# Closed-cabinet delivery robot for hospital wards

**Who and why**
- Hospital groups that run and repair their own fleets.
- Staff carry medicine and meals into isolation wards, and linen and waste out. A self-driving cabinet that disinfects its own cabin should take over these trips.

**Load and doors**
- 60 kg: 40 on the floor, 20 on a removable shelf. At least 100 litres; trays of 530 × 325 mm fit.
- Opens and shuts by power, and stays locked on the way; a key opens it without power.
- At most 10 N at a closing edge while a finger fits; hinge gaps under 8 mm. An open door survives 100 N at its edge.
- The cabin is disinfected between loads; nothing harmful escapes.

**Driving**
- 1.2 m/s; stops within 1 m on level floors, wet or dry, fully loaded.
- 5° ramps and 15 mm sills, also on mopped floors.
- 8 hours a charge at 110 W mean, on 48 V.

**Limits**
- 670 wide, 900 long, 1,350 mm high; turns within a 1,000 mm circle; 125 kg empty.
- The top bears 200 N. Everything is wiped daily with dilute chlorine.
- Existing docks: two contacts low on the rear, 52 mm apart, 78 mm above the floor, 54.6 V, 6 A.
- ISO 3691-4 for driverless trucks.

**Upkeep and cost**
- Hospital technicians change battery, filters or fuses in 15 minutes with hand tools, the robot standing on its wheels.
- 200 a year. Aim: 9,000 euros to build, at most 60,000 euros of tools.
- The maker has machining, sheet metal, welding and assembly in house, and regular suppliers for castings, mouldings, formed plastics, extrusions, printing, rubber, springs, circuit boards and finishing.

The designer's answer:

**What the wards ask of the drive**

1. **Load case.** I expect 100 kg empty but reckon with 111, so 171 kg loaded. On a 5° ramp with 2% rolling drag the pull is 171 × 9.81 × (sin 5° + 0.02) = 180 N. On a mopped floor (friction 0.3) the drive wheels must therefore bear 600 N.

2. **Axle in the middle.** Two driven wheels turn the robot on the spot. With the axle at mid-length, the furthest bumper corner is 439 mm from the centre: an 878 mm circle. An axle 250 mm further back would need about 1,320 mm and fail the brief. Four casters carry the ends.

3. **Sprung drive wheels, unsprung casters.** At the foot of a 5° ramp, the floor under the axle lies 241 × 275 × tan 5° / 516 = 11 mm below the line between the casters. Rigid wheels would hang there, so each has 15 mm of travel both ways. Four springs of 134 N, plus about 147 N of wheels and carriers, give 680 N on the floor at any payload, and 204 N of wet grip. The rear casters of the empty robot must stay down in a hard stop: at 111 kg they hold 1,089 × 0.250 − 680 × 0.241 = 108 N m, at 100 kg only 81. Braking at 12 N m a wheel would take about 94 and could lift them. The brakes are therefore rated at 9 N m and the driver is held to it, which takes 94 × 9 / 12 = 71; to be tested. At 100 kg, about 40 N more preload would lift them. Parked on the ramp, the loaded robot needs 171 × 9.81 × sin 5° × 0.1 / 2 = 7.3 N m a wheel.

4. **Hub motors.** A geared motor beside each wheel would take room from the driver and battery, and add a gearbox to maintain. A 200 mm hub motor drives directly.

| Axis | Needs | Has |
|---|---|---|
| Wheel | 180 N × 0.1 m / 2 = 9.0 N m on the ramp | 9 rated, 18 peak |
| Wheel speed | 1.2 m/s | 115 rpm |
| Door | about 2 N m to squeeze the gasket shut | 3 N m |
| Latch | 0.6 N to lift the bolt, plus spring and friction | 5 N |

The wheel stands 52 mm outside its guide rods: 340 N × 52 mm, over bushings 73 mm apart on two rods, is 121 N a bushing. Hence two bushings on each 12 mm rod.

**A base that survives sills**

5. **Chassis.** A 5 mm S355 plate carries everything. Two folded channels, welded over the caster wells, raise the casters' seats and stiffen the plate. I estimate up to 1.8 kN on a caster at a sill, and 250 MPa in plate and rear channel, so both are S355. The front channel is 4 mm S235; its stress, and the welds' fatigue over repeated sills, must still be worked out.

**A cabin that can be disinfected**

6. **UV-C inside the shut cabin.** Peroxide mist needs a tank, refilling and airing time. A guarded 13 W lamp stands on one side wall and shines above and below the shelf. UV-C embrittles plastics, so the liner is 1 mm stainless steel and the doors face it with aluminium. A gasket, a silicone lip and carbon-backed filters keep the light in. Leaf switches and bolt contacts must all close before the lamp lights.

7. **Two narrow leaves.** One door would sweep nearly 490 mm into the corridor; each leaf sweeps about half. A gearmotor under the roof turns each hinge shaft through equal levers and a link. Until the leaf switches close, 1.3° from shut, its torque is held to 0.6 N m: 2.4 N at the edge. The gap is then 5.6 mm, too small for a finger. The shaft stands so close behind the leaf's edge that the hinge gap stays under 8 mm. Spring-locked bolts hold the leaves; a key draws them by cable.

8. **Screwed frame.** A welded tube frame needs a jig and can't be repaired in a hospital workshop. Sawn 25 mm T-slot profiles stand between two 5 mm aluminium plates. Shims take up the welded liner's length.

**Skins within the tool budget**

9. **Thermoformed ABS.** Injection tools for shells this large would overrun 60,000 euros. Twelve pieces are thermoformed instead, the ABS ones 3 mm thick, with seams of 2 mm between shells. Ribs and bearers under the top deck carry its load to six pillars.

**Stopping and seeing**

10. **Safety.** A lidar looks out of a slot across the front; floor sensors, sonars and contact bumpers watch the floor ahead and both ends, but the flanks have no sensors of their own. Each needs some that stop a turn before it squeezes anyone; their reach must be worked out. Lidar, bumpers and stop button act through a two-channel relay. Braking at 9 N m a wheel, the loaded robot stops from 1.2 m/s in 0.70 m, dry or wet, with 0.1 s of response. The floor sensors look 15° down and see the floor 0.81 m ahead of the casters; at 17° they would see 0.72 m, which leaves only 2 cm.

**How the pieces are made**
- Laser-cut, mostly folded: chassis, channels, liner, brackets, battery tray, neck. Liner and chassis are then welded.
- Sawn profile: posts, rails, sills.
- Milled: wheel carriers, both bushing seats bored in one set-up. Turned: spacers, sleeves, door shafts, door knob.
- Formed and routed: skins, doors, screen housing.
- Sintered nylon: the neck's cover, one small hollow piece that needs no tool.
- Bought: hub motors, casters, bushings, battery, driver, lidar, camera, computer, display, door motors, latches, lamps, filters.

**Cables.** Motor leads hang in loops for the suspension. A trunk climbs behind the liner to the top bay. The rear shell's leads end in a floating plug that mates as the shell slides home; with the shell off, the stop circuit is open.

**Assembly**
1. Weld the channels on; fit casters, drive modules and base electrics.
2. Stand the spacers; add scanner deck and posts.
3. Lower in the cabin; fit rails, shims and shelf.
4. Hang the doors; close the frame with the equipped roof plate.
5. Fit apron, bumper, surround, side shells, collar and top deck.
6. Add screen, filters, battery and, last, the rear shell.

Service starts from the last step.

**Check against the brief**
- Size: met, 597 × 798 × 1,217 mm against 670 × 900 × 1,350. Turning circle: met, 878 mm against 1,000.
- Mass: estimated at 100 to 111 kg; to be weighed.
- Payload: casters carry 249 N each on average at rest, against 785 N rated. At sills the estimated 1.8 kN exceeds that rating; casters and chassis there, the cabin's floor at 40 kg and the shelf at 20 kg: to be tested.
- Cabin: met, 123 litres against 100 through the mouth (396 × 571 × 543 mm); the tray fits.
- Speed: met, 115 rpm / 60 × 0.628 m = 1.2 m/s. Stopping: met by calculation on level floors, 0.70 m of the 1 m allowed, dry or wet. Down a mopped 5° ramp it would take 1.95 m from full speed, so it slows to 0.6 m/s on slopes, where it takes 0.52 m. These sums count on 2% rolling drag; with 1% it would take 0.75 m on the level, and down the ramp 2.6 m from full speed and 0.67 m from 0.6 m/s. It can still meet an unmapped ramp's head at full speed, so the lidar's field is 2.8 m long and reaches 2.7 m past the front bumper, 0.1 m more than that stop; the lidar's own error must be worked in. At a ramp's foot that field would take the slope for an obstacle: the scan, about 170 mm up, meets it 1.9 m beyond the foot. The robot therefore comes to mapped ramps at 0.6 m/s, where the field shrinks to 0.9 m; to be tested. Backing at 0.1 m/s would take 14 mm on the level and 23 mm down the ramp, with the response, and the rear bumper leads the dock contacts by only 13 mm; it backs at 0.05 m/s, which takes 6 mm and 8 mm.
- Ramp: not shown. Even a steady slope leaves no reserve in the motor's rating, and mass and drag are estimates; its heating must be worked out. Mopped, 204 N of grip stand against 180, but a start at the driver's 0.5 m/s² takes 171 × 0.5 = 86 N more, so it must be held to 0.1 there. In a hollow where both wheels hang more than 6 mm low, they slip; softer springs of equal preload are needed, their size still open.
- Sills: missed. With a run-up I estimate 14 to 16 mm dry and 12 wet; from rest, loaded, 7. This is the price of small casters. Larger ones, rated for the blow, are needed; their size must be worked out. They lift the channels under lidar and battery, which have hardly any height to spare, so the base must grow taller. The brief leaves 133 mm for that, but a taller robot tips sooner: the 9 N m for braking must then be worked out again. If it also passes 111 kg, the ramp needs stronger motors.
- Running time: met by calculation. A 20 Ah pack would last 960 Wh / 110 W = 8.7 h when new and fully drained, but miss 8 hours once it had lost 9%. The pack therefore holds 30 Ah: with a quarter lost and a tenth left undrained, 1,440 × 0.75 × 0.9 / 110 = 8.8 h. Its 78 cells of 5 Ah weigh about 5.5 kg, so with case and protection board it stays within the 10 kg that I reckon with.
- Hinge gap: met as drawn, at most 7.5 mm; the leaf can be set by 1 mm each way, so the gap must be checked after setting. Closing force: at the free edges the torque gives 2.4 N, but the motor's momentum can add to it until the clutch slips at 6 N m, or 24 N; the peak must be worked out and the leaf slowed to suit. The limit of 10 N is missed at a leaf's top and bottom within 60 mm of the hinge, where the short lever gives up to 75 N. Guards must keep fingers out of these corners at every door angle, and fold into the 43 mm between the hinge and the cabin's front frame. 100 N on an open door: about 160 MPa in the shaft, to be tested.
- Lock: met, each bolt stands 6 mm deep in its leaf's rib. Key: it frees both leaves without power. The gap between them is too narrow for fingers, so the right one, which opens first, has a knob 12 mm high, 6 mm behind the front bumper's face; the left one is then drawn by its edge. Opening them by hand is to be tested.
- Dock contacts: position met, 52 mm apart and 78 mm up; voltage and current suit too, 13 × 4.2 V = 54.6 V, with a 10 A fuse for the 6 A. The rear bumper leads them by 13 mm, so the dock's contacts must reach that far. The hospitals must say if theirs do, or else bumper or contacts must move; to be tested.
- Disinfection dose, including shadows behind the load, light leakage, and germs escaping past gasket and filters: to be tested.
- Top load: a rib alone sees 200 × 300 / 4 / 576 = 26 MPa. The notched bearers and the ribs' ends outside them rely on their bond to the deck: alone, a bearer would see 200 × 255 / 4 / 143 = 89 MPa at a notch, about twice what ABS bears. The bond's share must be worked out, or bearers and ribs made of aluminium; to be tested.
- Chlorine wiping: to be tested. ISO 3691-4: missed in turns, as long as the flanks have no sensors; the rest is to be tested.
- Fifteen-minute service: six screws free the rear shell, four more the battery's tray, and another four the strap over the battery; to be timed.
- Cost: not costed, nor are the tools; both must be before release. Formed skins, sawn profiles and folded sheet serve it.
- Weak spot: the computer needs rear shell, screen and top deck off, and a drive wheel a side shell as well. Both are workshop jobs.

The model that follows doesn't have the flank sensors, larger casters, softer springs, taller base and door guards yet. It can't be released before they are in.

design.py (build123d, millimetres) builds the pieces and their assembly, and ends with product, the parts list, where each made piece names the folder of its shop programs. Its other words: bodies: what moves as one, the first standing still; joins: how the copies of a body hold; joints: a tree, each at 0 in the pose drawn; stops: copies that meet at the end of a range; loops: pins that close a linkage; rolls: how it runs on the floor; springs: their two ends; cables: drawn only; order: each copy with the way it comes from, and how far; show: about six seconds of the product at work; along: threaded on before the wire is fixed; bends: pressed aside as the other moves; carries: the load of its use; yearly: how many are made in a year; spec: the ratings, loads, sizes and flows of such a product; drives: what moves each axis; tools: tool points with their payload. Part 1 of 4:

FILE: design.py
"""Hospital delivery robot: a closed cabinet with two powered doors on a sprung differential-drive base. x right, y forward, z up."""
import functools
import math

from build123d import *


SIDES = (-1, 1)  # left, right
UP, DOWN, AHEAD, BEHIND = (0, 0, 1), (0, 0, -1), (0, 1, 0), (0, -1, 0)
STANDING = (Align.CENTER, Align.CENTER, Align.MIN)
HANGING = (Align.CENTER, Align.CENTER, Align.MAX)
CLEAR, COUNTERSINK = {3: 3.4, 4: 4.5, 5: 5.5, 6: 6.6}, {4: 9, 6: 13.5}  # clearance holes
BOND, FILM, SEAM, WALL = 0.1, 0.18, 2, 3  # bond line, adhesive film, gap between shells, formed wall

# ---------------------------------------------------------------- body in plan
HALF_W, FRONT, REAR, WAIST_Y, TAPER = 285, 375, -375, 25, 1.5  # the sides taper by the forming tool's draft
FRONT_R, FRONT_CORNER, REAR_R, REAR_CORNER = 1000, 75, 900, 165
HEM_Z, SHOULDER_Z, SHOULDER_R, RIM_Z, TOP_Z, LEAN = 45, 915, 10, 955, 1008, 22
SIDE_REAR_Y, SIDE_FRONT_Y = 20, 280
FOOT_TAIL, FOOT_Z, LEDGE_Z, FLARE_Z, LEDGE_TAIL = 14, 116, 128, 165, 4
DECK_TAIL, DECK_R = 28, 18
GREY_TOP_Z, COLLAR_INSET, COLLAR_DRAFT = 916, 3.5, 3  # the collar's foot and its draft lie behind the grey shell

# side rings
RING_Z, RING_R, CROWN_X, DISH_X = 280, 245, 292, 282
RING_BOSS = [(270, 249), (288, 227), (CROWN_X, 205), (CROWN_X, 186), (DISH_X, 175)]  # (x, radius)
RING_BLENDS = (30, 40, 10)
DISC_R, DISC_T, HALO_R, HALO_BORE, HALO_T = 163, 3, 173, 150, 6
RING_CABLE = (137, RING_Z - 45)

# scanner slot, apron and lights
SLOT_LOW, SLOT_HIGH, SLOT_Y, SLOT_T = 140, 192, 245, 1.5
APRON_INSET = 7
APRON_ROWS = [(-30, APRON_INSET), (112, APRON_INSET), (119, 0), (129, 0), (145, 16), (210, 16)]  # (z, inset)
BAND_Z, BAND_T, BAND_NOTCH = (80, 111), 2, (150, 8)
HEADLIGHT = (160, 240, 92, 106)  # x from, x to, z from, z to
TAIL_LIGHT_X, TAIL_LIGHT_Z, TAIL_LIGHT_SLANT = (74, 205), (82, 109), 26
SLOT_HOLE_X, SLOT_HOLE_Z, SLOT_HOLE_D = 225, 167, 5  # in the slot's back wall
SONAR_X, SONAR_Z, SONAR_D = (192, 216), 221, 16
REAR_SONAR_ANGLE, REAR_SONAR_Z = 72, 850  # round the rear corners, from the flanks
BUMPER_LOW, BUMPER_TONGUE, FRONT_NOSE, REAR_NOSE = (30, 38), 35, 20, 14

# fittings in the shells
PANEL_HOLE, PANEL_THREAD = 22.3, 22  # standard 22 mm control hole
STOP_Z, EYE_Z, STAY_X, STAY_Z = 818, 215, 128, 600
STOP_DISH_R, STOP_DISH_DEPTH, STOP_DISH_BLEND = 26, 16, 8  # the stop button lies in a dish, 20 inside the rear bumper
CONTROL_Y, CONTROL_Z = (115, 165, 65, 215), 700  # key switch, charge socket, door release and brake release on the right side
BARREL_D, KEYWAY = 14, (2, 9, 8)  # the brake release's lock
BRACKET, BRACKET_T, BRACKET_HOLE = (20, 28, 26), 4, 18  # the rear shell's four low screws and their brackets
DOCK_W, DOCK_NOSE, DOCK_Z, DOCK_Y, DOCK_PITCH, CONTACT = 110, 10, (62, 94), (-386, -361), 52, (40, 20, 4)
DOCK_SCREWS, CONTACT_HOLES = [(s * 46, -368) for s in SIDES], [(s * 11, 0) for s in SIDES]
FERRULE_D, FERRULE_PLAY, FERRULE_FLANGE, TERMINAL_T, TERMINAL_L, CONE_WASHER_T = 7, 0.1, (10, 1.5), 0.8, 16, 1  # a brass sleeve round each contact screw

# fascia
FASCIA_Z, FASCIA_Y, FASCIA_TOP_X, FASCIA_WING = (917, 996), 266, 226, (272, 952)
GLANCE_Z, WINDOW, DISH_DEPTH, WINDOW_T, PILOT_X = 957, (222, 38), 11, 2, -94
DEVICE_X, NOTCH_X, NOTCH_HIGH = 182, 210, 993
SURROUND_NOTCH_X, NOTCH_LOW = 240, 920  # behind the fascia; it clears the open doors' link pins too
READER, KEYPAD = (48, 44), (60, 42)

# screen head
HEAD_W, HEAD_H, HEAD_D, HEAD_R, HEAD_TILT, HEAD_Y, HEAD_Z = 376, 212, 29, 30, 35, 186, 1112
HEAD_DRAFT, HEAD_EDGE, BEZEL_T, BEZEL_EDGE, GLASS = 8, 14, 5, 3, (326, 172)
VESA, VESA_DROP, VESA_PORT = 75, 32, 24  # VESA 75, M4
STUD_D, STUD_L, STUD_HEAD, KEYHOLE = 6, 6, 10, 10  # the head hangs on two studs in keyholes
NECK_W, NECK_T, NECK_Y, NECK_FOOT = 120, 5, 232, 60
COWL_W, COWL_T, COWL_Y, COWL_SCREWS = 184, 1.8, 152, [(s * 46, 1022) for s in SIDES]  # wall and screws
NECK_SCREWS = [(s * 40, NECK_Y + d) for s in SIDES for d in (27, 48)]
PASSAGE_Y, DAM_W, DAM_T, DAM_SQUEEZE = COWL_Y + 14, 10, 4, 0.8  # a rubber dam round the neck's passage keeps spills out

# doors
DOOR_X, DOOR_Z, DOOR_PROUD, DOOR_GAP, DOOR_SWING = 243, (232, 888), 2, 3, 105
OVERTRAVEL = 0.3  # degrees that the crank presses past shut while a bolt shoots or draws
DOOR_BOW, DOOR_LOW_R, DOOR_TOP_R, DOOR_NOTCH = 800, 70, 25, (112, 9)
STATUS_L = 195  # the status light ends over the notch's floor, clear of its slopes
COVE_R, COVE_DEPTH, COVE_STEPS = 35, 3, 24  # in the surround, along the doors' foot
PIVOT_X, PIVOT_Y, SHAFT_D, JOURNAL_D, FLAT = 248, 319, 10, 8, 3  # concealed hinge, close behind the leaf's edge: the gap there stays under 8 at every angle
PAN_X, PAN_Y, PAN_Z, PAN_T, RIB_T = (4, 210), 281.5, (279, 875), 1, 6  # inner panel, hinge arms and four-bar drive
ARM_T, ARM_PITCH, ARM_HUB, GOOSE_R, GOOSE_W, GOOSE_ANGLE, SPOKE_ANGLE, LEAD_IN = 10, 480, 8.5, 32.5, 9, 230, 255, 0.5
BLADE_X, BLADE_W, LEAF_SCREW_X, LEAF_ADJUST = (120, 240), 16, (132, 188), 1  # the leaf is screwed to the arms, and can be set by 1 each way
LEVER_L, LEVER_T, LEVER_W, LEVER_ANGLE, PIN_D = 28, 10, 16, 250, 6
LINK_L, LINK_W, LINK_T, LINK_ANGLE = 100, 12, 8, 273  # the link slants a little, so that the levers stay 23 degrees off their dead centre and clear of the surround
PIN_SHOULDER, PIN_THREAD, WASHER_T = 10, 9.5, 1.6  # ISO 7379 shoulder screw; ISO 7089 M6 and DIN 7349 M4 washers
CHECK_T, CHECK_FOOT, CHECK_GAP, CHECK_LOBE = 12, (228, 258), 0.5, 5.5  # the open door's stops
CHECK_R, CHECK_ANGLE, CHECK_PIN, CRADLE_R, CRADLE_ANGLE = 22, 128, (6, 20), 11, 238  # the cradle lies the way that the pin pushes the shaft
LIP_X, LIP_T = (-15, 9), 1  # light lip between the leaves
KNOB_X, KNOB_Z, KNOB_R, KNOB_L = 30, 600, (11, 15), 12  # on the right leaf; it stays 6 behind the front bumper's face
LATCH_X, LATCH_Y, BOLT_D, BOLT_PLAY, BOLT_TIP, BOLT_STROKE, BOLT_NOSE, BOLT_RAMP = 104, 298, 12, 1.5, 869, 10, 1, 35
BOLT_GUIDE_D, BOLT_GUIDE_Z = 16, 878  # the lock's guide reaches down through the roof plate, to 3 above the leaf
SENSOR_X, SENSOR_Y, SENSOR, SENSOR_HOLES, MAGNET_D = 24, 340, (26, 36, 12), [(0, s * 11) for s in SIDES], 12  # a coded switch over each leaf's free edge
GEARBOX_HOLES = [(s * 14, d) for s in SIDES for d in (12, -28)]

# ---------------------------------------------------------------- running gear and frame
CHASSIS_Z, CHASSIS_T, CHASSIS_INSET = 43, 5, 11
CHASSIS_TOP = CHASSIS_Z + CHASSIS_T
WHEEL_R, WHEEL_W, TRACK, TRAVEL = 100, 60, 470, 15
AXLE_D, AXLE_FLAT, AXLE_THREAD = 16, 7, 12
CARRIER_X, CARRIER, ROD_Y, ROD_D, ROD_L = 183, (30, 150, 100), 55, 12, 200
SADDLE_W, SADDLE_H, SADDLE_R = 76, 54, 3  # the low middle of the carrier, about the axle
BUSHING_D, BUSHING_L, BUSHING_LIP, LIP_D, BUSHING_TUBE = 21, 30, 3, 14, (20, 15, 43)  # two LM12UU a rod, with a tube between them
BUFFER_D, BUFFER_T, YOKE_T, YOKE_SCREW_Y, SEAT_D, SEAT_T, ROD_CLEAR = 19, 10, 10, 22, 29, 5, 12.2
SPRING_D, SPRING_WIRE, SPRING_COILS, SPRING_FREE = 28, 2.8, 12, 111  # 3.3 N/mm and 134 N each: the most at which the empty robot keeps its casters down in a stop on the brakes
CASTER_X, CASTER_Y, CASTER_H, CASTER_R, TRAIL, CASTER_WELL = 184, {1: 266, -1: -250}, 100, 37.5, 25, 70  # a wheel sweeps R67
CASTER_HOLES = [(i * 32, j * 25) for i in SIDES for j in SIDES]
CLINCH_D, CLINCH_SHANK, CLINCH_BODY = 8.7, 0.9, (11, 4)  # self-clinching nut M6
BRIDGE_Y, BRIDGE_W, BRIDGE_WING, BRIDGE_NOSE_X = 250, 164, {1: (258, 50), -1: (232, 38)}, 145
BRIDGE_T, BRIDGE_R = {1: 4, -1: 5}, {1: 4, -1: 10}  # sheet and inner bend radius; the rear one is cut from the chassis's S355
BRIDGE_TOP, TRAY_Z = CASTER_H + BRIDGE_T[1], CASTER_H + BRIDGE_T[-1]
SPACER_D, SPACER_L, PLATE_T, PLATE_INSET = 16, ROD_L + YOKE_T, 5, 4
SPACERS = [(s * x, y) for s in SIDES for x, y in ((240, 138), (240, -138), (110, 148), (158, -332))]
PLATFORM_Z = CHASSIS_TOP + SPACER_L
PLATFORM_TOP = PLATFORM_Z + PLATE_T
PROFILE, PROFILE_CORE, CORE_THREAD, POST_L, POST_X, RAIL_L = 25, 5, 20, 630, 240, 490
ROOF_Z = PLATFORM_TOP + POST_L
ROOF_TOP = ROOF_Z + PLATE_T
MOUTH_Y, MOUTH_T, MOUTH_X, MOUTH_TOP, MOUTH_FRAME_X = 274, 2, 198, 860, 273
SHIM, SHIM_T = (26, 24), 3  # the welded cabin is this much longer than the frame; the shims are picked to suit it
FRAME_Y, BACK_Y = MOUTH_Y - PROFILE - RAIL_L / 2, MOUTH_Y - RAIL_L - 2 * PROFILE - SHIM_T
CABIN_Y = (MOUTH_Y + BACK_Y) / 2
POSTS = [(s * POST_X, FRAME_Y + j * (RAIL_L + PROFILE) / 2) for s in SIDES for j in (1, -1)]
RAIL_Z, SILL_X, SILL_SCREW_Y = (390, STAY_Z), (-205, 0, 205), (-200, 200)
LINER_T, CABIN_X, FLOOR_Z, CEILING_Z = 1, 225, PLATFORM_TOP + PROFILE, 869
SHELF_Z, SHELF, SHELF_T, LEDGE, LEDGE_T = 575, (390, 510), 1.5, (45, 22, 238), 2
LEDGE_Y, SHELF_FLANGE_X, SHELF_PLAY = 145, 190, 1
GASKET_W, GASKET_T, GASKET_EDGE = 8, 8, 1  # soft foam of 3 kPa, squeezed by 30%
TRUNK, PORT, GROMMET_D, TRUNK_RINGS = (-60, -308), (20, 40), 32, (480, 700)
DECK_PORTS, ROOF_PORTS, LOOM_NOTCH = [(-195, -296), (195, -296), (248, 190)], [TRUNK, PORT, (232, 28)], (-100, -340, 32)
ROOF_VENT, ROOF_VENT_Y, ROOF_VENT_PITCH, ROOF_VENTS = (36, 8), -340, 14, 6  # from the rear bay to the top bay, and so to the vent strip
BLOCK, BLOCK_HOLE, INSERT_D, INSERT_L, INSERT_DEPTH = (30, 28, 16), 19.5, 5, 8, 14
JAMB_X, JAMB_Z, JAMB_T, JAMB_L, JAMB_ANGLE = 266, (300, 560, 845), 15, 38, 20
TAPPING_CLEAR, TAPPING_PILOT, TAPPING_DEPTH = 3.2, 2.2, 8  # for 2.9 screws in ABS
WEB_T, WEB_H, DECK_RIB_L, DECK_RIB_Y, BEARER_X, BEARER_Y = 6, 24, 400, range(-270, 131, 100), 150, (-330, 260)  # the grid under the top deck
PILLAR_D, PILLARS = 20, [(s * BEARER_X, y) for y in (-300, -45, 215) for s in SIDES]
RIM_SEAL_W, RIM_SEAL_T, VENT_Y, PEG_L = 6, 3, -200, 12
STAY_T, STAY_W = 4, 25

# ---------------------------------------------------------------- electrical units: place, body and fixing holes
BATTERY, BATTERY_Y, TRAY_T, TRAY_Y, TRAY_LIP, TRAY_TAB, PAD_T = (270, 180, 135), -208, 4, 118, (80, 22), (66, 26), 4
BATTERY_Z, PACK_SOCKETS = TRAY_Z + TRAY_T, {"power": (-55, 100), "signal": (-55, 55)}  # (y, z) on the pack's right side
STRAP_T, STRAP_BAND, STRAP_TOE = 2.5, 40, 117
STRAP_H = BATTERY[2] + PAD_T - 1  # squeezes the pad by a quarter
STRAP_SCREWS = [(d, s * 108) for s in SIDES for d in (-11, 11)]
TRAY_STOP_Y = -BRIDGE_Y - BRIDGE_W / 2
TRAY_SCREWS = [(s * x, TRAY_Z - 18) for s in SIDES for x in (80, 114)]  # (x, z)
DRIVER = ((0, 80, CHASSIS_TOP), (130, 90, 32), [(i * 72, j * 30) for i in SIDES for j in SIDES])
CONTACTOR = ((116, 80, CHASSIS_TOP), (40, 40, 55), [(0, j * 27) for j in SIDES])
CONVERTER_24 = ((-62, -45, CHASSIS_TOP), (74, 62, 32), [(i * 44, 0) for i in SIDES])
CONVERTER_12 = ((62, -45, CHASSIS_TOP), *CONVERTER_24[1:])
# the fuses, the safety relay and the power board stand in the bay behind the rear shell
FUSE = ((116, -314, PLATFORM_TOP), (40, 54, 24), [(0, j * 34) for j in SIDES])
RELAY = ((-118, -298, PLATFORM_TOP), (80, 46, 90), [(i * 47, 0) for i in SIDES])
RELAY_ROWS = (("rear bumper", "stop", "left sonar", "right sonar", "left floor", "power"), ("contactor", "driver", "lidar", "front bumper", "brake release", "right floor"))
RELAY_PLUGS = {name: (13 * (k - 2.5), j * 11) for j, row in zip(SIDES, RELAY_ROWS) for k, name in enumerate(row)}
# the rear shell's leads end in a drawer connector, which mates as the shell slides home
SHELL_SOCKET = ((LOOM_NOTCH[0], LOOM_NOTCH[1] + 9, PLATFORM_TOP), (44, 18, 26), [(i * 28, 0) for i in SIDES])
PLUG_Y, PLUG_Z, PLUG_HOOD, PLUG_NOSE, PLUG_FLANGE, PLUG_PITCH = -352, PLATFORM_TOP + 14, (44, 20, 12.5), (32, 13, 10), (62, 15), 52
CLIP_Z, CLIP_X, CLIP_LANE, CLIP_BORE, CLIP_RISE = (480, 700), 40, 740, 12, 9
LIDAR = ((0, 310, BRIDGE_TOP), (72, 72, SLOT_LOW - BRIDGE_TOP), [(i * 49, j * 10 - 8) for i in SIDES for j in SIDES])
COMPUTER = ((-95, -130, ROOF_TOP), (170, 125, 50), [(i * 93, j * 45) for i in SIDES for j in SIDES])
RADIO = ((130, -170, ROOF_TOP), (90, 60, 24), [(i * 52, 0) for i in SIDES])
SPEAKER = ((60, -290, ROOF_TOP), (64, 50, 36), [(i * 39, 0) for i in SIDES])
LATCHES = [((s * LATCH_X, LATCH_Y, ROOF_TOP), (26, 28, 42), [(0, j * 20) for j in SIDES]) for s in SIDES]
LUG_T = 3
BOARD_T, BOARD_LIFT, BOARD_EDGE = 1.6, 8, 4.5
POWER_BOARD = ((10, -313, PLATFORM_TOP), (140, 72))
BASE_BOARD = ((0, 208, BRIDGE_TOP), (120, 60))
CABINET_BOARD = ((120, 40, ROOF_TOP), (140, 90))
# keyed sockets on the boards: (x, y, series, ways); on one board, two are alike only where a swap does no harm
POWER_PLUGS = {"battery": (48, 26, "XT60", 2), "24 V": (10, 26, "Micro-Fit", 4), "trunk": (-14, 26, "Micro-Fit", 8), "relay": (-38, 26, "Micro-Fit", 6),
               "dock": (53, -27, "XT30", 2), "socket": (35, -27, "XT30", 2), "12 V": (10, -24, "Mini-Fit", 6), "computer": (-12, -27, "VH", 2),
               "base": (-50, 4, "XH", 8), "eye": (-28, -28, "XH", 3), "right tail": (-42, -28, "XH", 2), "left tail": (-54, -28, "XH", 2)}
BASE_PLUGS = {"left headlight": (-44, 23, "XH", 2), "left outer sonar": (-28, 23, "XH", 4), "left inner sonar": (-10, 23, "XH", 4), "right inner sonar": (10, 23, "XH", 4),
              "right outer sonar": (28, 23, "XH", 4), "right headlight": (44, 23, "XH", 2), "left ring": (-46, -23, "XH", 2),
              "battery": (-20, -23, "PH", 4), "power": (-1, -23, "XH", 8), "driver": (19, -23, "PH", 5), "right ring": (46, -23, "XH", 2)}
CABINET_PLUGS = {"left motor": (-46, 38, "XH", 8), "left leaf": (-20, 38, "XH", 5), "right leaf": (20, 38, "XH", 6), "right motor": (46, 38, "XH", 8),
                 "left latch": (-59, 10, "XH", 4), "right latch": (59, 10, "XH", 4), "status": (-54, -38, "XH", 2), "lamp": (-42, -38, "XH", 2), "fan": (-30, -38, "XH", 2),
                 "UV": (-14, -37, "VH", 2), "trunk": (6, -37, "Micro-Fit", 8), "computer": (26, -38, "PH", 3), "keypad": (40, -38, "PH", 4), "pilot": (54, -38, "XH", 2)}
SLOT_TAB_X, SLOT_SCREWS = (78, 112), [(s * 95, SLOT_Y - 20) for s in SIDES]
FLOOR_EYES, FLOOR_EYE, FLOOR_EYE_DIP, FLOOR_EYE_HOLES = [(s * 150, 294) for s in SIDES], (22, 34, 20), 15, [(0, -13), (0, -3)]  # they see the floor 0.81 m ahead of the casters
FLOOR_EYE_NOSE, FLOOR_EYE_FACE, FLOOR_EYE_WINDOW, FLOOR_EYE_WINDOW_Y = 14, 14, (36, 12), 40
CAMERA_FACE, CAMERA_DIP, CAMERA, MOUNT_Y, MOUNT_T = (335, 960), 15, (160, 26, 28), 300, 2  # close behind its window, it sees the floor from 1.1 m ahead
MOUNT_SCREWS = [(s * 40, MOUNT_Y + 21) for s in SIDES]
CAMERA_SCREW_X = 70
OUTLET, INLET, FAN, FAN_T, FAN_PITCH = (85, 770), (-135, 512), 80, 25, 71.5  # the cabin's two grilles in (x, z); standard 80 mm fan
FILTER, FILTER_T, FILTER_RIM, FILTER_RECESS = 100, 22, 10, 3  # a cassette 20 deep, on its gasket of 3 squeezed to 2
HOLDER_T, HOLDER_TOE, HOLDER_LIP, HOLDER_STUD = 1.5, 72, 12, 64
LAMP, LAMP_PITCH, LAMP_LEAD = (30, 544, 26), 520, 200  # upright on the side walls, behind the mouth's edge: they shine above and below the shelf


def tan(degrees):
    return math.tan(math.radians(degrees))


def polar(radius, degrees):
    return Vector(radius, 0).rotate(Axis.Z, degrees)


def aim(point, way):
    """The place of a screw whose head points that way."""
    return Plane(origin=point, z_dir=way).location


def hand(side):
    """Turns a right-hand piece over for the left."""
    return Rot(0, 180 * (side < 0), 0)


def fixings(*units):
    return [(at[0] + x, at[1] + y) for at, _, holes in units for x, y in holes]


def board_holes(size):
    return [(i * (size[0] / 2 - BOARD_EDGE), j * (size[1] / 2 - BOARD_EDGE)) for i in SIDES for j in SIDES]


def board_fixings(*boards):
    return fixings(*[(at, size, board_holes(size)) for at, size in boards])


def holes(points, d):
    """Cuts round holes in the sketch that is being drawn."""
    with Locations(*points):
        Circle(d / 2, mode=Mode.SUBTRACT)


def slab(x0, x1, y0, y1, z0, z1):
    return Solid.make_box(x1 - x0, y1 - y0, z1 - z0, Plane((x0, y0, z0)))


def nearest(sketch, point):
    return sketch.vertices().sort_by_distance(tuple(point))[0]


def beside(points, distance):
    """The polyline that runs at that distance to the left."""
    points = [Vector(p) for p in points]
    normals = [(b - a).normalized().rotate(Axis.Z, 90) for a, b in zip(points, points[1:])]
    return [p + (m + n) * distance / (1 + m.dot(n)) for p, m, n in zip(points, normals[:1] + normals, normals + normals[-1:])]


def folded(points, t, r=None):
    """Section of a folded sheet that lies to the left of the points; every inner radius is r, or else one thickness."""
    right, left, r = [Vector(p) for p in points], beside(points, t), r or t
    with BuildSketch() as section:
        Polygon(*right, *left[::-1], align=None)
        for k in range(1, len(points) - 1):
            turns_left = (right[k] - right[k - 1]).cross(right[k + 1] - right[k]).Z > 0
            fillet(nearest(section, left[k]), r if turns_left else r + t)
            fillet(nearest(section, right[k]), r + t if turns_left else r)
    return section.sketch


# ================================================================ the skin's surfaces
def corner_centre(end, bow, corner):
    way, y = math.copysign(1, end), end
    for _ in range(12):
        x = HALF_W - abs(y - WAIST_Y) * tan(TAPER) - corner / math.cos(math.radians(TAPER))
        y = end - way * bow + way * math.sqrt((bow - corner) ** 2 - x * x)
    return Vector(x, y)


@functools.cache
def plan(inset=0, tail=0):
    """The body's outline: bowed ends, round corners and sides that taper from the waist. tail draws the rear out."""
    front, rear = corner_centre(FRONT, FRONT_R, FRONT_CORNER), corner_centre(REAR - tail, REAR_R, REAR_CORNER)
    a = front + (front - Vector(0, FRONT - FRONT_R)).normalized() * (FRONT_CORNER - inset)
    b = front + polar(FRONT_CORNER - inset, TAPER)
    c = rear + polar(REAR_CORNER - inset, -TAPER)
    d = rear + (rear - Vector(0, REAR - tail + REAR_R)).normalized() * (REAR_CORNER - inset)
    right = [a, b, Vector(HALF_W - inset / math.cos(math.radians(TAPER)), WAIST_Y), c, d]
    points = right + [Vector(-p.X, p.Y) for p in right[::-1]]
    radii = (FRONT_CORNER, 0, 0, REAR_CORNER, REAR_R, REAR_CORNER, 0, 0, FRONT_CORNER, FRONT_R)
    with BuildSketch() as outline:
        with BuildLine():
            for p, q, radius in zip(points, points[1:] + points[:1], radii):
                RadiusArc(p, q, radius - inset) if radius else Line(p, q)
        make_face()
    return outline.sketch


def hull(rows):
    """A solid through rows of (z, inset) or (z, inset, tail)."""
    with BuildPart() as solid:
        loft([Pos(0, 0, z) * plan(*sizes) for z, *sizes in rows], ruled=True)
    return solid.part


def walled(rows, wall):
    """The rows (z, inset) one wall further in."""
    return [(p.X, p.Y) for p in beside(rows, wall)]


def band(outer, inner, z0, z1, tail=0):
    """An upright wall round the body between two insets."""
    return hull([(z0, outer, tail), (z1, outer, tail)]) - hull([(z0, inner, tail), (z1, inner, tail)])


def leaned(z):
    return (z - SHOULDER_Z) * tan(LEAN)


def at_front(x, z, inset=0):
    """A place on the skin, its y pointing out; at_rear and at_side likewise."""
    return Pos(0, FRONT - FRONT_R, z) * Rot(0, 0, -math.degrees(math.asin(x / (FRONT_R - inset)))) * Pos(0, FRONT_R - inset)


def at_rear(x, z, inset=0, tail=0):
    return Pos(0, REAR - tail + REAR_R, z) * Rot(0, 0, 180 + math.degrees(math.asin(x / (REAR_R - inset)))) * Pos(0, REAR_R - inset)


def at_side(side, y, z, inset=0):
    return Pos(side * (HALF_W - abs(y - WAIST_Y) * tan(TAPER)), y, z) * Rot(0, 0, -side * (90 - math.copysign(TAPER, y - WAIST_Y))) * Pos(0, -inset)


def at_corner(side, way, degrees, z, inset=0):
    """A place on a front (way 1) or rear (-1) corner, so many degrees round from the flank."""
    end, bow, corner = (FRONT, FRONT_R, FRONT_CORNER) if way > 0 else (REAR, REAR_R, REAR_CORNER)
    centre = corner_centre(end, bow, corner)
    return Pos(side * centre.X, centre.Y, z) * Rot(0, 0, -side * (90 - way * degrees)) * Pos(0, corner - inset)


OUTWARD = Rot(-90, 0, 0)  # turns a fitting's z out of the skin
FROM_BEHIND = Plane.XZ  # sketches in (x, z), extruded along y
FROM_SIDE = Plane.YZ  # sketches in (y, z), extruded along x


def at_fascia(x):
    return at_front(x, GLANCE_Z, leaned(GLANCE_Z)) * Rot(LEAN - 90, 0, 0) * Pos(0, 0, WALL + BOND)


@functools.cache
def body_form(wall):
    with BuildPart() as form:
        add(hull(walled([(-40, 0), (SHOULDER_Z, 0), (TOP_Z + 20, leaned(TOP_Z + 20))], wall)))
        fillet([e for e in form.edges() if abs(e.center().Z - SHOULDER_Z) < 1], SHOULDER_R - wall)
    return form.part


@functools.cache
def surround_form(wall):
    """The body, with a shallow cove along the doorway's foot that runs out at the top of its corners."""
    foot = Wire((FROM_BEHIND * door_outline(DOOR_GAP)).edges().sort_by(Axis.Z)[:3])
    with BuildPart() as form:
        add(body_form(wall))
        for u in (k / COVE_STEPS for k in range(COVE_STEPS + 1)):
            point, out = max(body_form(0).find_intersection_points(Axis(foot @ u, AHEAD)), key=lambda hit: hit[0].Y)
            depth = COVE_DEPTH - (COVE_DEPTH + 0.5) * (2 * u - 1) ** 10
            with BuildSketch(Plane(point + out * (COVE_R - depth), x_dir=out, z_dir=out.cross((foot % u).cross(Vector(AHEAD))))):
                Circle(COVE_R + wall)
        loft(mode=Mode.SUBTRACT)
    return form.part


@functools.cache
def rear_form(wall):
    rows = [(-40, -FOOT_TAIL), (FOOT_Z, -FOOT_TAIL), (LEDGE_Z, -LEDGE_TAIL), (FLARE_Z, 0), (TOP_Z, 0)]
    dish = beside([(0, -STOP_DISH_DEPTH), (STOP_DISH_R, -STOP_DISH_DEPTH), (STOP_DISH_R + STOP_DISH_DEPTH + 10, 10)], -wall)
    with BuildPart() as form:
        add(hull([(z, wall, round(wall - inset, 6)) for z, inset in walled(rows, wall)]))
        with BuildSketch(Plane((0, REAR, STOP_Z), z_dir=DOWN, x_dir=(1, 0, 0))) as section:
            Polygon(*dish, (0, dish[-1].Y), align=None)
            fillet(nearest(section, dish[1]), STOP_DISH_BLEND + wall)
        revolve(axis=Axis((0, 0, STOP_Z), AHEAD), mode=Mode.SUBTRACT)
        fillet(form.edges(Select.NEW), STOP_DISH_BLEND - wall)
    return form.part


@functools.cache
def side_form(wall):
    boss = [(p.X, p.Y) for p in beside(RING_BOSS + [(DISH_X, 0)], -wall)]
    with BuildPart() as form:
        add(body_form(wall) & slab(0, 400, -400, 400, -100, 1100))
        with BuildSketch(Plane.XY.offset(RING_Z)):
            Polygon((250, 0), (300, 0), (300, boss[2][1]), (250, boss[2][1]), align=None)
        revolve(axis=Axis((0, 0, RING_Z), (1, 0, 0)), mode=Mode.SUBTRACT)
        with BuildSketch(Plane.XY.offset(RING_Z)) as section:
            Polygon((250, 0), (250, boss[0][1]), *boss, align=None)
            for corner, radius in zip(boss[1:4], RING_BLENDS):
                fillet(nearest(section, corner), radius - wall)
        revolve(axis=Axis((0, 0, RING_Z), (1, 0, 0)))
    return form.part


@functools.cache
def apron_form(wall):
    return hull(walled(APRON_ROWS, wall))


@functools.cache
def light_band_form(wall):
    return hull([(z, APRON_INSET - FILM - BAND_T + wall) for z in (0, 180)])


@functools.cache
def collar_form(wall):
    foot = lambda z: COLLAR_INSET + (z - ROOF_TOP) * tan(COLLAR_DRAFT)
    knee = SHOULDER_Z + foot(SHOULDER_Z) / (tan(LEAN) - tan(COLLAR_DRAFT))
    return hull(walled([(ROOF_TOP - 40, foot(ROOF_TOP - 40)), (knee, foot(knee)), (TOP_Z + 20, leaned(TOP_Z + 20))], wall))


@functools.cache
def deck_form(wall):
    with BuildPart() as form:
        add(hull([(z, leaned(z) + wall / math.cos(math.radians(LEAN)), DECK_TAIL) for z in (SHOULDER_Z, TOP_Z - wall)]))
        fillet(form.edges().group_by(Axis.Z)[-1], DECK_R - wall)
    return form.part


@functools.cache
def fascia_form(wall):
    with BuildPart() as form:
        add(hull([(z, leaned(z) + (wall - WALL - BOND) / math.cos(math.radians(LEAN))) for z in (SHOULDER_Z - 50, TOP_Z + 30)]))
        grow = 2 * wall * tan(20)
        for depth, flare in ((DISH_DEPTH + wall, grow), (DISH_DEPTH + wall - 18, grow + 36 / tan(40))):  # dished recess, flanks at 40 degrees
            with BuildSketch(Plane(at_fascia(0)).offset(-depth)):
                SlotOverall(WINDOW[0] + flare, WINDOW[1] + flare)
        loft(ruled=True, mode=Mode.SUBTRACT)
    return form.part


def head_outline(z, wall=0):
    inset = (HEAD_D - z) * tan(HEAD_DRAFT) + wall / math.cos(math.radians(HEAD_DRAFT))
    with BuildSketch(Plane.XY.offset(z)) as outline:
        RectangleRounded(HEAD_W - 2 * inset, HEAD_H - 2 * inset, HEAD_R - inset)
    return outline.sketch


@functools.cache
def housing_form(wall):
    with BuildPart() as form:
        loft([head_outline(z, wall) for z in (wall, HEAD_D + 30)], ruled=True)
        fillet(form.edges().group_by(Axis.Z)[0], HEAD_EDGE - wall)
    return form.part


@functools.cache
def door_form(wall):
    return hull([(z, wall - DOOR_PROUD) for z in (DOOR_Z[0] - 60, DOOR_Z[1] + 60)])


# ================================================================ outlines that are routed
def ring_cutout():
    with BuildSketch() as sketch:
        with Locations((0, RING_Z)):
            Circle(RING_R + SEAM)
    return sketch.sketch


def side_outline():
    """(y, z): the white flank runs on into the ring's surround, and steps back at the scanner slot."""
    with BuildSketch() as sketch:
        Polygon((SIDE_REAR_Y, 0), (SLOT_Y, 0), (SLOT_Y, SLOT_HIGH), (FRONT, SLOT_HIGH), (FRONT, TOP_Z), (SIDE_REAR_Y, TOP_Z), align=None)
        with Locations((0, RING_Z)):
            Circle(RING_R)
        fillet(nearest(sketch, (SLOT_Y, SLOT_HIGH)), 8)
        fillet(nearest(sketch, (SIDE_REAR_Y, RING_Z + RING_R)), 4)
    return sketch.sketch


def door_outline(grow=0):
    """(x, z) of the pair: a bowed foot with wide corners, tight top corners and a shallow notch in the head."""
    x, (low, top), (notch_x, notch) = DOOR_X, DOOR_Z, DOOR_NOTCH
    foot = low + DOOR_BOW - math.sqrt(DOOR_BOW ** 2 - x * x)
    head = [(x, top), (notch_x, top), (notch_x - 1.5 * notch, top - notch)]
    with BuildSketch() as sketch:
        with BuildLine():
            ThreePointArc((-x, foot), (0, low), (x, foot))
            Polyline((x, foot), *head, *[(-u, v) for u, v in head[::-1]], (-x, foot))
        make_face()
        for s in SIDES:
            for (u, v), radius in (((x, foot), DOOR_LOW_R), (head[0], DOOR_TOP_R), (head[1], 10), (head[2], 10)):
                fillet(nearest(sketch, (s * u, v)), radius)
        if grow:
            offset(amount=grow)
    return sketch.sketch


def rounded_box(x0, x1, y0, y1, radius):
    with BuildSketch() as sketch:
        with Locations(((x0 + x1) / 2, (y0 + y1) / 2)):
            RectangleRounded(abs(x1 - x0), y1 - y0, radius)
    return sketch.sketch


def surround_notch():
    return rounded_box(-SURROUND_NOTCH_X, SURROUND_NOTCH_X, NOTCH_LOW, RIM_Z + 15, 6)


def tail_light_outline(side, grow=0):
    (x0, x1), (z0, z1) = TAIL_LIGHT_X, TAIL_LIGHT_Z
    corners = [(x0 + TAIL_LIGHT_SLANT, z0), (x1, z0), (x1, z1), (x0, z1)]
    with BuildSketch() as sketch:
        Polygon(*[(side * x, z) for x, z in corners[::side]], align=None)
        for (x, z), radius in zip(corners, (8, 12, 12, 4)):
            fillet(nearest(sketch, (side * x, z)), radius)
        if grow:
            offset(amount=grow)
    return sketch.sketch


def dock_window():
    return rounded_box(-DOCK_W / 2 - 1, DOCK_W / 2 + 1, DOCK_Z[0] - 1, DOCK_Z[1] + 1, 5)


def headlight_slot(side):
    return rounded_box(side * HEADLIGHT[0], side * HEADLIGHT[1], *HEADLIGHT[2:], 4)


def band_notch():
    (x, rise), low = BAND_NOTCH, BAND_Z[0]
    with BuildSketch() as sketch:
        Polygon((x + 2 * rise, low - rise), (x - 2 * rise, low + rise), (2 * rise - x, low + rise), (-x - 2 * rise, low - rise), align=None)
        fillet(sketch.vertices().group_by(Axis.Y)[-1], 12)
    return sketch.sketch


def fascia_outline():
    right = [(FASCIA_WING[0] + 20, FASCIA_Z[0] - 20), (FASCIA_WING[0] + 20, FASCIA_WING[1] - 20), FASCIA_WING, (FASCIA_TOP_X, FASCIA_Z[1])]
    with BuildSketch() as sketch:
        Polygon(*right, *[(-x, z) for x, z in right[::-1]], align=None)
        fillet(sketch.vertices().group_by(Axis.Y)[-1], 25)
    return sketch.sketch


def fascia_openings():
    z = (at_fascia(0) * Pos(0, 0, -DISH_DEPTH - WALL / 2)).position.Z
    with BuildSketch() as sketch:
        with Locations((0, z)):
            SlotOverall(WINDOW[0] - 14, WINDOW[1] - 12)
        for side, (w, h) in zip(SIDES, (READER, KEYPAD)):
            with Locations((side * DEVICE_X, GLANCE_Z)):
                RectangleRounded(w - 12, h - 14, 4)
    return sketch.sketch


def deck_cutouts():
    """Room for the fascia's devices, and the neck's passage."""
    with BuildSketch() as sketch:
        add(rounded_box(-NOTCH_X, NOTCH_X, SIDE_FRONT_Y, FRONT + 10, 6))
        add(plan(leaned(NOTCH_HIGH)), mode=Mode.SUBTRACT)
        fillet(sketch.vertices().group_by(Axis.Y)[0], 6)
        add(rounded_box(-NECK_W / 2 - 5, NECK_W / 2 + 5, PASSAGE_Y, NECK_Y + NECK_T + 2, 6))
    return sketch.sketch


VESA_HOLES = [(i * VESA / 2, VESA_DROP + j * VESA / 2) for j in SIDES for i in SIDES]  # the upper pair, then the lower
HEAD = Pos(0, HEAD_Y, HEAD_Z) * Rot(HEAD_TILT - 90, 0, 0)
CAMERA_AT = Pos(0, *CAMERA_FACE) * Rot(-CAMERA_DIP, 0, 0) * OUTWARD * Pos(0, 0, -CAMERA[1])
STOP_AT, EYE_AT = at_rear(0, STOP_Z, STOP_DISH_DEPTH) * OUTWARD, at_rear(0, EYE_Z) * OUTWARD
STAY_AT = [at_rear(s * STAY_X, STAY_Z) * OUTWARD for s in SIDES]
REAR_FEET = [*[at_rear(s * 125, CHASSIS_TOP, 0, FOOT_TAIL) for s in SIDES], *[at_side(s, -190, CHASSIS_TOP) for s in SIDES]]
HEM_AT = [at * Pos(0, 0, BRACKET_HOLE) * OUTWARD for at in REAR_FEET]
SWITCH_AT = [at_side(1, y, CONTROL_Z) * OUTWARD for y in CONTROL_Y]
SONAR_AT = [at_front(s * x, SONAR_Z) * OUTWARD for s in SIDES for x in SONAR_X]
REAR_SONAR_AT = [at_corner(s, -1, REAR_SONAR_ANGLE, REAR_SONAR_Z) * OUTWARD for s in SIDES]
JAMB_AT = [at_corner(s, 1, JAMB_ANGLE, JAMB_Z[-1]) * OUTWARD for s in SIDES]
REAR_HOLES = [(STOP_AT, PANEL_HOLE), (EYE_AT, PANEL_HOLE), *[(at, CLEAR[4]) for at in STAY_AT + HEM_AT], *[(at, SONAR_D + 0.5) for at in REAR_SONAR_AT]]
STATUS_Z = DOOR_Z[1] - DOOR_NOTCH[1] + DOOR_GAP + 5
SURROUND_HOLES = [(at, SONAR_D + 0.5) for at in SONAR_AT] + [(at_front(0, STATUS_Z + 0.5) * OUTWARD, 4)] + [(at, TAPPING_CLEAR) for at in JAMB_AT]
HOUSING_HOLES = [*[(aim((*p, 0), DOWN), CLEAR[4]) for p in VESA_HOLES], (aim((0, VESA_DROP, 0), DOWN), VESA_PORT)]


def side_holes(side):
    return [(aim((side * DISH_X, *RING_CABLE), (side, 0, 0)), 8)] + [(at, PANEL_HOLE) for at in SWITCH_AT if side > 0]


def drilled(places):
    """Drills the part that is being built, square to its skin."""
    for at, d in places:
        with Locations(at):
            Cylinder(d / 2, 16, mode=Mode.SUBTRACT)


# ================================================================ shells
def make_rear_shell():
    with BuildPart() as p:
        add(rear_form(0))
        add(rear_form(WALL), mode=Mode.SUBTRACT)
        add(slab(-300, 300, -400, SIDE_REAR_Y - SEAM, HEM_Z, GREY_TOP_Z), mode=Mode.INTERSECT)
        extrude(FROM_SIDE * ring_cutout(), 300, both=True, mode=Mode.SUBTRACT)
        for window in (tail_light_outline(-1), tail_light_outline(1), dock_window()):
            extrude(FROM_BEHIND * window, 400, dir=BEHIND, mode=Mode.SUBTRACT)
        drilled(REAR_HOLES)
    return p.part


def make_side_shell(side):
    with BuildPart() as p:
        add(side_form(0))
        add(side_form(WALL), mode=Mode.SUBTRACT)
        add(slab(255, 300, -300, SIDE_FRONT_Y, HEM_Z, RIM_Z - SEAM), mode=Mode.INTERSECT)
        extrude(FROM_SIDE * side_outline(), 300, dir=(1, 0, 0), mode=Mode.INTERSECT)
        if side < 0:
            mirror(about=Plane.YZ, mode=Mode.REPLACE)
        drilled(side_holes(side))
    return p.part


def make_surround():
    with BuildPart() as p:
        add(surround_form(0))
        add(surround_form(WALL), mode=Mode.SUBTRACT)
        add(slab(-300, 300, SIDE_FRONT_Y + SEAM, 400, SLOT_HIGH, RIM_Z - SEAM), mode=Mode.INTERSECT)
        for opening in (door_outline(DOOR_GAP), surround_notch()):
            extrude(FROM_BEHIND * opening, 400, dir=AHEAD, mode=Mode.SUBTRACT)
        drilled(SURROUND_HOLES)
    return p.part


def make_apron():
    with BuildPart() as p:
        add(apron_form(0))
        add(apron_form(WALL), mode=Mode.SUBTRACT)
        add(slab(-300, 300, SLOT_Y + SEAM, 400, HEM_Z, SLOT_LOW - WALL - BOND), mode=Mode.INTERSECT)
        for s in SIDES:
            extrude(FROM_BEHIND * headlight_slot(s), 400, dir=AHEAD, mode=Mode.SUBTRACT)
    return p.part


def make_light_band():
    with BuildPart() as p:
        add(light_band_form(0))
        add(light_band_form(BAND_T), mode=Mode.SUBTRACT)
        add(slab(-300, 300, SLOT_Y + SEAM, 400, *BAND_Z), mode=Mode.INTERSECT)
        extrude(FROM_BEHIND * band_notch(), 400, dir=AHEAD, mode=Mode.SUBTRACT)
    return p.part


def make_slot_floor():
    (_, y, _), (w, _, _), _ = LIDAR
    with BuildPart() as p:
        with BuildSketch():
            add(plan(8))
            add(rounded_box(-300, 300, SLOT_Y + SEAM, 400, 1), mode=Mode.INTERSECT)
            with Locations((0, y - w)):
                SlotOverall(3 * w + 2, w + 2, rotation=90, mode=Mode.SUBTRACT)
        extrude(amount=WALL)
    return p.part


def make_collar():
    with BuildPart() as p:
        add(collar_form(0))
        add(collar_form(WALL), mode=Mode.SUBTRACT)
        add(slab(-300, 300, -400, SIDE_REAR_Y - SEAM, ROOF_TOP + 0.5, RIM_Z - SEAM - 0.5), mode=Mode.INTERSECT)
    return p.part


def make_deck():
    with BuildPart() as p:
        add(deck_form(0))
        add(deck_form(WALL), mode=Mode.SUBTRACT)
        split(bisect_by=Plane.XY.offset(RIM_Z))
        extrude(deck_cutouts(), TOP_Z + 1, dir=UP, mode=Mode.SUBTRACT)
    return p.part


def make_vent():
    # closes the deck's rear overhang from below, and lets the warm air out
    with BuildPart() as p:
        with BuildSketch():
            add(plan(leaned(RIM_Z), DECK_TAIL))
            add(plan(leaned(RIM_Z) + 5), mode=Mode.SUBTRACT)
            add(rounded_box(-300, 300, -420, VENT_Y, 1), mode=Mode.INTERSECT)
            with Locations(*[at_rear(x, 0, leaned(RIM_Z) - DECK_TAIL / 2) for x in range(-120, 121, 12)]):
                SlotOverall(16, 5, rotation=90, mode=Mode.SUBTRACT)
        extrude(amount=SEAM)
    return p.part


def make_deck_rib():
    """Bonded across the deck's underside; its notches halve into the bearers."""
    with BuildPart() as p:
        with BuildSketch():
            Rectangle(DECK_RIB_L, WEB_H, align=(Align.CENTER, Align.MAX))
            with Locations(*[(s * BEARER_X, -WEB_H) for s in SIDES]):
                Rectangle(WEB_T + 2 * BOND, WEB_H + BOND, mode=Mode.SUBTRACT)
        extrude(amount=WEB_T / 2, both=True)
    return p.part


def make_bearer():
    """Bonded along the deck's underside; it takes the ribs' load to three pillars."""
    with BuildPart() as p:
        with BuildSketch():
            with Locations((BEARER_Y[0], 0)):
                Rectangle(BEARER_Y[1] - BEARER_Y[0], WEB_H, align=(Align.MIN, Align.MAX))
            with Locations(*[(y, 0) for y in DECK_RIB_Y]):
                Rectangle(WEB_T + 2 * BOND, WEB_H + BOND, mode=Mode.SUBTRACT)
        extrude(amount=WEB_T / 2, both=True)
    return p.part


def make_rim_seal():
    """A foam strip under the deck's rim, from the vent strip to the fascia."""
    with BuildPart() as p:
        with BuildSketch():
            add(plan(leaned(RIM_Z - SEAM), DECK_TAIL))
            add(plan(leaned(RIM_Z - SEAM) + RIM_SEAL_W, DECK_TAIL), mode=Mode.SUBTRACT)
            add(rounded_box(200, 300, VENT_Y + 0.5, FASCIA_Y - 0.5, 1), mode=Mode.INTERSECT)
        extrude(amount=RIM_SEAL_T / 2, both=True)
    return p.part


def make_neck_seal():
    x, y = NECK_W / 2, NECK_Y + NECK_T
    with BuildPart() as p:
        with BuildSketch():
            add(rounded_box(-x - DAM_W, x + DAM_W, PASSAGE_Y - DAM_W, y + DAM_W, 6))
            add(rounded_box(DAM_SQUEEZE - x, x - DAM_SQUEEZE, PASSAGE_Y, y - DAM_SQUEEZE, 0.5), mode=Mode.SUBTRACT)
        extrude(amount=DAM_T)
    return p.part


def make_fascia():
    with BuildPart() as p:
        add(fascia_form(0))
        add(fascia_form(WALL), mode=Mode.SUBTRACT)
        add(slab(-300, 300, FASCIA_Y, 400, FASCIA_Z[0], TOP_Z), mode=Mode.INTERSECT)
        extrude(FROM_BEHIND * fascia_outline(), 400, dir=AHEAD, mode=Mode.INTERSECT)
        extrude(FROM_BEHIND * fascia_openings(), 400, dir=AHEAD, mode=Mode.SUBTRACT)
    return p.part


def make_window():
    with BuildPart() as p:
        with BuildSketch():
            SlotOverall(WINDOW[0] - 2, WINDOW[1] - 2)
            holes([(PILOT_X, 0)], 8.2)
        extrude(amount=WINDOW_T)
    return p.part


def make_halo():
    with BuildPart() as p:
        with BuildSketch():
            Circle(HALO_R)
            holes([(0, 0)], 2 * HALO_BORE)
        extrude(amount=HALO_T)
    return p.part


def make_disc():
    with BuildPart() as p:
        Cylinder(DISC_R, DISC_T, align=STANDING)
    return p.part


def make_tail_lens(side):
    with BuildPart() as p:
        for grow, outer, inner in ((-0.5, -1, WALL + 1), (4, WALL + BOND, WALL + 2.2)):  # lens, and its flange behind the shell
            with BuildPart() as layer:
                extrude(FROM_BEHIND * tail_light_outline(side, grow), 400, dir=BEHIND)
                add(band(outer, inner, HEM_Z, LEDGE_Z, FOOT_TAIL), mode=Mode.INTERSECT)
    return p.part


FLOOR_EYE_SCREWS = [(x + u, y + v) for x, y in FLOOR_EYES for u, v in FLOOR_EYE_HOLES]


def make_slot_roof():
    """Roof and back wall of the scanner slot, on two feet."""
    wall_y, edge = SLOT_Y + SLOT_T, HALF_W - 13
    with BuildPart() as p:
        extrude(FROM_SIDE * folded([(SLOT_Y - 30, BRIDGE_TOP), (wall_y, BRIDGE_TOP), (wall_y, SLOT_HIGH), (FRONT, SLOT_HIGH)], SLOT_T), edge, both=True)
        extrude(plan(PLATE_INSET), SLOT_HIGH + 10, dir=UP, mode=Mode.INTERSECT)
        for x0, x1 in ((-300, -SLOT_TAB_X[1]), (-SLOT_TAB_X[0], SLOT_TAB_X[0]), (SLOT_TAB_X[1], 300)):
            add(slab(x0, x1, 200, 260, 0, SLOT_LOW - 16), mode=Mode.SUBTRACT)
        drilled([(Pos(*at, BRIDGE_TOP), CLEAR[4]) for at in SLOT_SCREWS] + [(Pos(*at, SLOT_HIGH), CLEAR[3]) for at in FLOOR_EYE_SCREWS])
        drilled([(aim((s * SLOT_HOLE_X, SLOT_Y, SLOT_HOLE_Z), AHEAD), SLOT_HOLE_D) for s in SIDES])
        with BuildSketch(Plane.XY.offset(SLOT_HIGH)):  # the floor sensors look through these
            with Locations(*[(x, y + FLOOR_EYE_WINDOW_Y) for x, y in FLOOR_EYES]):
                SlotOverall(*FLOOR_EYE_WINDOW, rotation=90)
        extrude(amount=SLOT_T, mode=Mode.SUBTRACT)
    return p.part

def make_block(insert):
    # bonded to a shell by its face at y = 0
    with BuildPart() as p:
        Box(*BLOCK, align=(Align.CENTER, Align.MAX, Align.MIN))
        with Locations((0, -BLOCK_HOLE, BLOCK[2])):
            Hole((INSERT_D if insert else CLEAR[4]) / 2)
    return p.part


def collar_block_section():
    return [(-BLOCK[1], 0), (0, 0), (-BLOCK[2] * tan(COLLAR_DRAFT), BLOCK[2]), (-BLOCK[1], BLOCK[2])]


def make_collar_block():
    """Its bonded face leans with the collar's draft."""
    with BuildPart() as p:
        with BuildSketch(FROM_SIDE):
            Polygon(*collar_block_section(), align=None)
        extrude(amount=BLOCK[0] / 2, both=True)
        with Locations((0, -BLOCK_HOLE, BLOCK[2])):
            Hole(CLEAR[4] / 2)
    return p.part


def make_bracket():
    """Stays on the chassis, and takes a low screw of the rear shell from outside."""
    width, foot, height = BRACKET
    with BuildPart() as p:
        extrude(FROM_SIDE * folded([(-foot, 0), (0, 0), (0, height)], BRACKET_T), width / 2, both=True)
        drilled([(Pos(0, -BLOCK_HOLE), 4), (aim((0, 0, BRACKET_HOLE), AHEAD), 4)])
    return p.part


def make_jamb_block():
    y = MOUTH_Y + MOUTH_T
    with BuildPart() as p:
        with BuildSketch():
            add(rounded_box(JAMB_X - 8, 300, y, y + JAMB_L, 2))
            add(plan(WALL + BOND), mode=Mode.INTERSECT)
        extrude(amount=JAMB_T / 2, both=True)
        with Locations(aim((JAMB_X, y, 0), BEHIND)):
            Hole(INSERT_D / 2, INSERT_DEPTH)
        with Locations(at_corner(1, 1, JAMB_ANGLE, 0, WALL + BOND) * OUTWARD):  # the top pair take a screw through the surround
            Hole(TAPPING_PILOT / 2, TAPPING_DEPTH)
    return p.part


PLUG_AT = Plane(origin=(LOOM_NOTCH[0], PLUG_Y, PLUG_Z), x_dir=(1, 0, 0), z_dir=AHEAD).location
PLUG_HOLES = [(s * PLUG_PITCH / 2, 0) for s in SIDES]


def make_plug_block():
    """Bonded in the rear shell, it holds the plug square to the way that the shell slides."""
    x, (width, height) = LOOM_NOTCH[0], PLUG_FLANGE
    with BuildPart() as p:
        with BuildSketch(Plane.XY.offset(PLUG_Z)):
            add(rounded_box(x - width / 2 - 1, x + width / 2 + 1, REAR - 20, PLUG_Y, 1))
            add(plan(WALL + BOND), mode=Mode.INTERSECT)
        extrude(amount=height / 2, both=True)
        with Locations(*[PLUG_AT * Pos(*hole) for hole in PLUG_HOLES]):
            Hole(TAPPING_PILOT / 2, TAPPING_DEPTH)
    return p.part


PILLAR_L = TOP_Z - WALL - ROOF_TOP


def make_pillar():
    with BuildPart() as p:
        Cylinder(PILLAR_D / 2, PILLAR_L, align=STANDING)
        chamfer(p.edges().filter_by(GeomType.CIRCLE), 0.5)
        Cylinder(INSERT_D / 2, INSERT_DEPTH, align=STANDING, mode=Mode.SUBTRACT)
        with Locations((0, 0, PILLAR_L)):  # it straddles the bearer
            Box(WEB_T + 2 * BOND, 2 * PILLAR_D, WEB_H + BOND, align=HANGING, mode=Mode.SUBTRACT)
    return p.part


def make_stay():
    """Carries the rear shell's screw from the rear post."""
    tab, y = at_rear(STAY_X, 0) * Pos(0, -WALL - STAY_T - 0.15), BACK_Y - LINER_T
    with BuildPart() as p:
        path = [(POST_X + 11, y), (POST_X - 26, y), (tab * Pos(-16, 0)).position, (tab * Pos(10, 0)).position]
        extrude(folded(path, STAY_T), STAY_W / 2, both=True)
        drilled([(tab * OUTWARD, 4), (aim((POST_X, y, 0), BEHIND), CLEAR[6])])
    return p.part


# ================================================================ screen head
def make_housing():
    with BuildPart() as p:
        add(housing_form(0))
        add(housing_form(WALL), mode=Mode.SUBTRACT)
        split(bisect_by=Plane.XY.offset(HEAD_D), keep=Keep.BOTTOM)
        drilled(HOUSING_HOLES)
    return p.part


def make_bezel():
    with BuildPart() as p:
        with BuildSketch():
            RectangleRounded(HEAD_W, HEAD_H, HEAD_R)
        extrude(amount=BEZEL_T)
        fillet(p.edges().group_by(Axis.Z)[-1], BEZEL_EDGE)
        with BuildSketch():
            RectangleRounded(GLASS[0] + 1, GLASS[1] + 1, 6)
        extrude(amount=BEZEL_T, mode=Mode.SUBTRACT)
    return p.part


def make_neck():
    knee, tip = HEAD_Z - (NECK_Y + NECK_T - HEAD_Y) / tan(HEAD_TILT), (HEAD * Pos(0, VESA_DROP - VESA / 2 - 9)).position
    with BuildPart() as p:
        path = [(tip.Y, tip.Z), (NECK_Y + NECK_T, knee), (NECK_Y + NECK_T, ROOF_TOP + NECK_T), (NECK_Y + NECK_FOOT, ROOF_TOP + NECK_T)]
        extrude(FROM_SIDE * folded(path[::-1], NECK_T), NECK_W / 2, both=True)
        drilled([(HEAD * Pos(*at), CLEAR[4]) for at in VESA_HOLES[:2]] + [(HEAD * Pos(0, VESA_DROP), VESA_PORT)])
        with BuildSketch(Plane(HEAD)):  # keyholes
            with Locations(*[(x, y - KEYHOLE / 2) for x, y in VESA_HOLES[2:]]):
                SlotCenterToCenter(KEYHOLE, STUD_D + 0.6, rotation=90)
            with Locations(*[(x, y - KEYHOLE) for x, y in VESA_HOLES[2:]]):
                Circle(STUD_HEAD / 2 + 0.5)
        extrude(amount=NECK_T + 1, both=True, mode=Mode.SUBTRACT)
        drilled([(Pos(*at, ROOF_TOP), CLEAR[6]) for at in NECK_SCREWS])
        drilled([(aim((x, NECK_Y, z), BEHIND), 4) for x, z in COWL_SCREWS])
    return p.part


def make_cowl():
    """The neck's cover; it slides on from behind."""
    front = NECK_Y + NECK_T + 3
    with BuildPart() as p:
        for wall, mode in ((0, Mode.ADD), (COWL_T, Mode.SUBTRACT)):
            sections = [Pos(0, 0, TOP_Z + z) * rounded_box(wall + lean - COWL_W / 2, COWL_W / 2 - wall - lean, COWL_Y + wall + lean, front - wall, 16 - wall) for z, lean in ((0, 0), (150, 9))]
            loft(sections, ruled=True, mode=mode)
        add(slab(-NECK_W / 2 - 1, NECK_W / 2 + 1, NECK_Y - 10, 300, TOP_Z, 1200), mode=Mode.SUBTRACT)
        add(slab(-NECK_W / 2 - DAM_W - 1, NECK_W / 2 + DAM_W + 1, NECK_Y - 10, 300, TOP_Z, TOP_Z + DAM_T + 0.5), mode=Mode.SUBTRACT)
        for x, z in COWL_SCREWS:
            with Locations(aim((x, NECK_Y, z), BEHIND)):
                Cylinder(6, NECK_Y - COWL_Y - 1.5, align=STANDING)
                Cylinder(CLEAR[4] / 2, 10, align=STANDING, mode=Mode.SUBTRACT)
            with Locations(aim((x, NECK_Y - 5, z), BEHIND)):
                Cylinder(4.25, 100, align=STANDING, mode=Mode.SUBTRACT)
        split(bisect_by=Plane(HEAD).offset(-0.5), keep=Keep.BOTTOM)
    return p.part


def make_camera_mount():
    back, tip = CAMERA_AT.position, (CAMERA_AT * Pos(0, -CAMERA[2] / 2)).position
    knee = back.Z - (back.Y - MOUNT_Y) / tan(CAMERA_DIP)
    with BuildPart() as p:
        path = [(MOUNT_Y + 30, ROOF_TOP + MOUNT_T), (MOUNT_Y, ROOF_TOP + MOUNT_T), (MOUNT_Y, knee), (tip.Y, tip.Z)]
        extrude(FROM_SIDE * folded(path, MOUNT_T), CAMERA[0] / 2, both=True)
        drilled([(Pos(*at, ROOF_TOP), CLEAR[4]) for at in MOUNT_SCREWS])
        drilled([(CAMERA_AT * Pos(s * CAMERA_SCREW_X, 0), CLEAR[4]) for s in SIDES])
    return p.part


# ================================================================ doors
PIVOT = Vector(PIVOT_X, PIVOT_Y)
CRANK = PIVOT + polar(LINK_L, LINK_ANGLE)
PAN_MID, PAN_H = sum(PAN_Z) / 2, PAN_Z[1] - PAN_Z[0]
DOOR_BACK = WALL - DOOR_PROUD + BOND  # the inset at which pieces are bonded to the leaf
BUSH_D, BUSH_FLANGE, JOURNAL_L, JOURNAL_PLAY, SHAFT_PLAY, FLAT_L, CROSS_PIN_D = 10, 1, 7, 0.04, 0.02, LEVER_T + 1, 3
SHAFT_Z, SHAFT_L = PLATFORM_TOP + BUSH_FLANGE, POST_L - 2 * BUSH_FLANGE - 0.5
LEVER_Z = ROOF_TOP + 1
SHAFT_TOP = LEVER_Z + LEVER_T - SHAFT_Z
PIN_Z = [PAN_MID + s * ARM_PITCH / 2 - SHAFT_Z for s in SIDES]


def make_door(side):
    with BuildPart() as p:
        add(door_form(0))
        add(door_form(WALL), mode=Mode.SUBTRACT)
        add(slab(SEAM / 2, 300, 300, 400, 0, TOP_Z), mode=Mode.INTERSECT)
        extrude(FROM_BEHIND * door_outline(), 400, dir=AHEAD, mode=Mode.INTERSECT)
        if side < 0:
            mirror(about=Plane.YZ, mode=Mode.REPLACE)
    return p.part
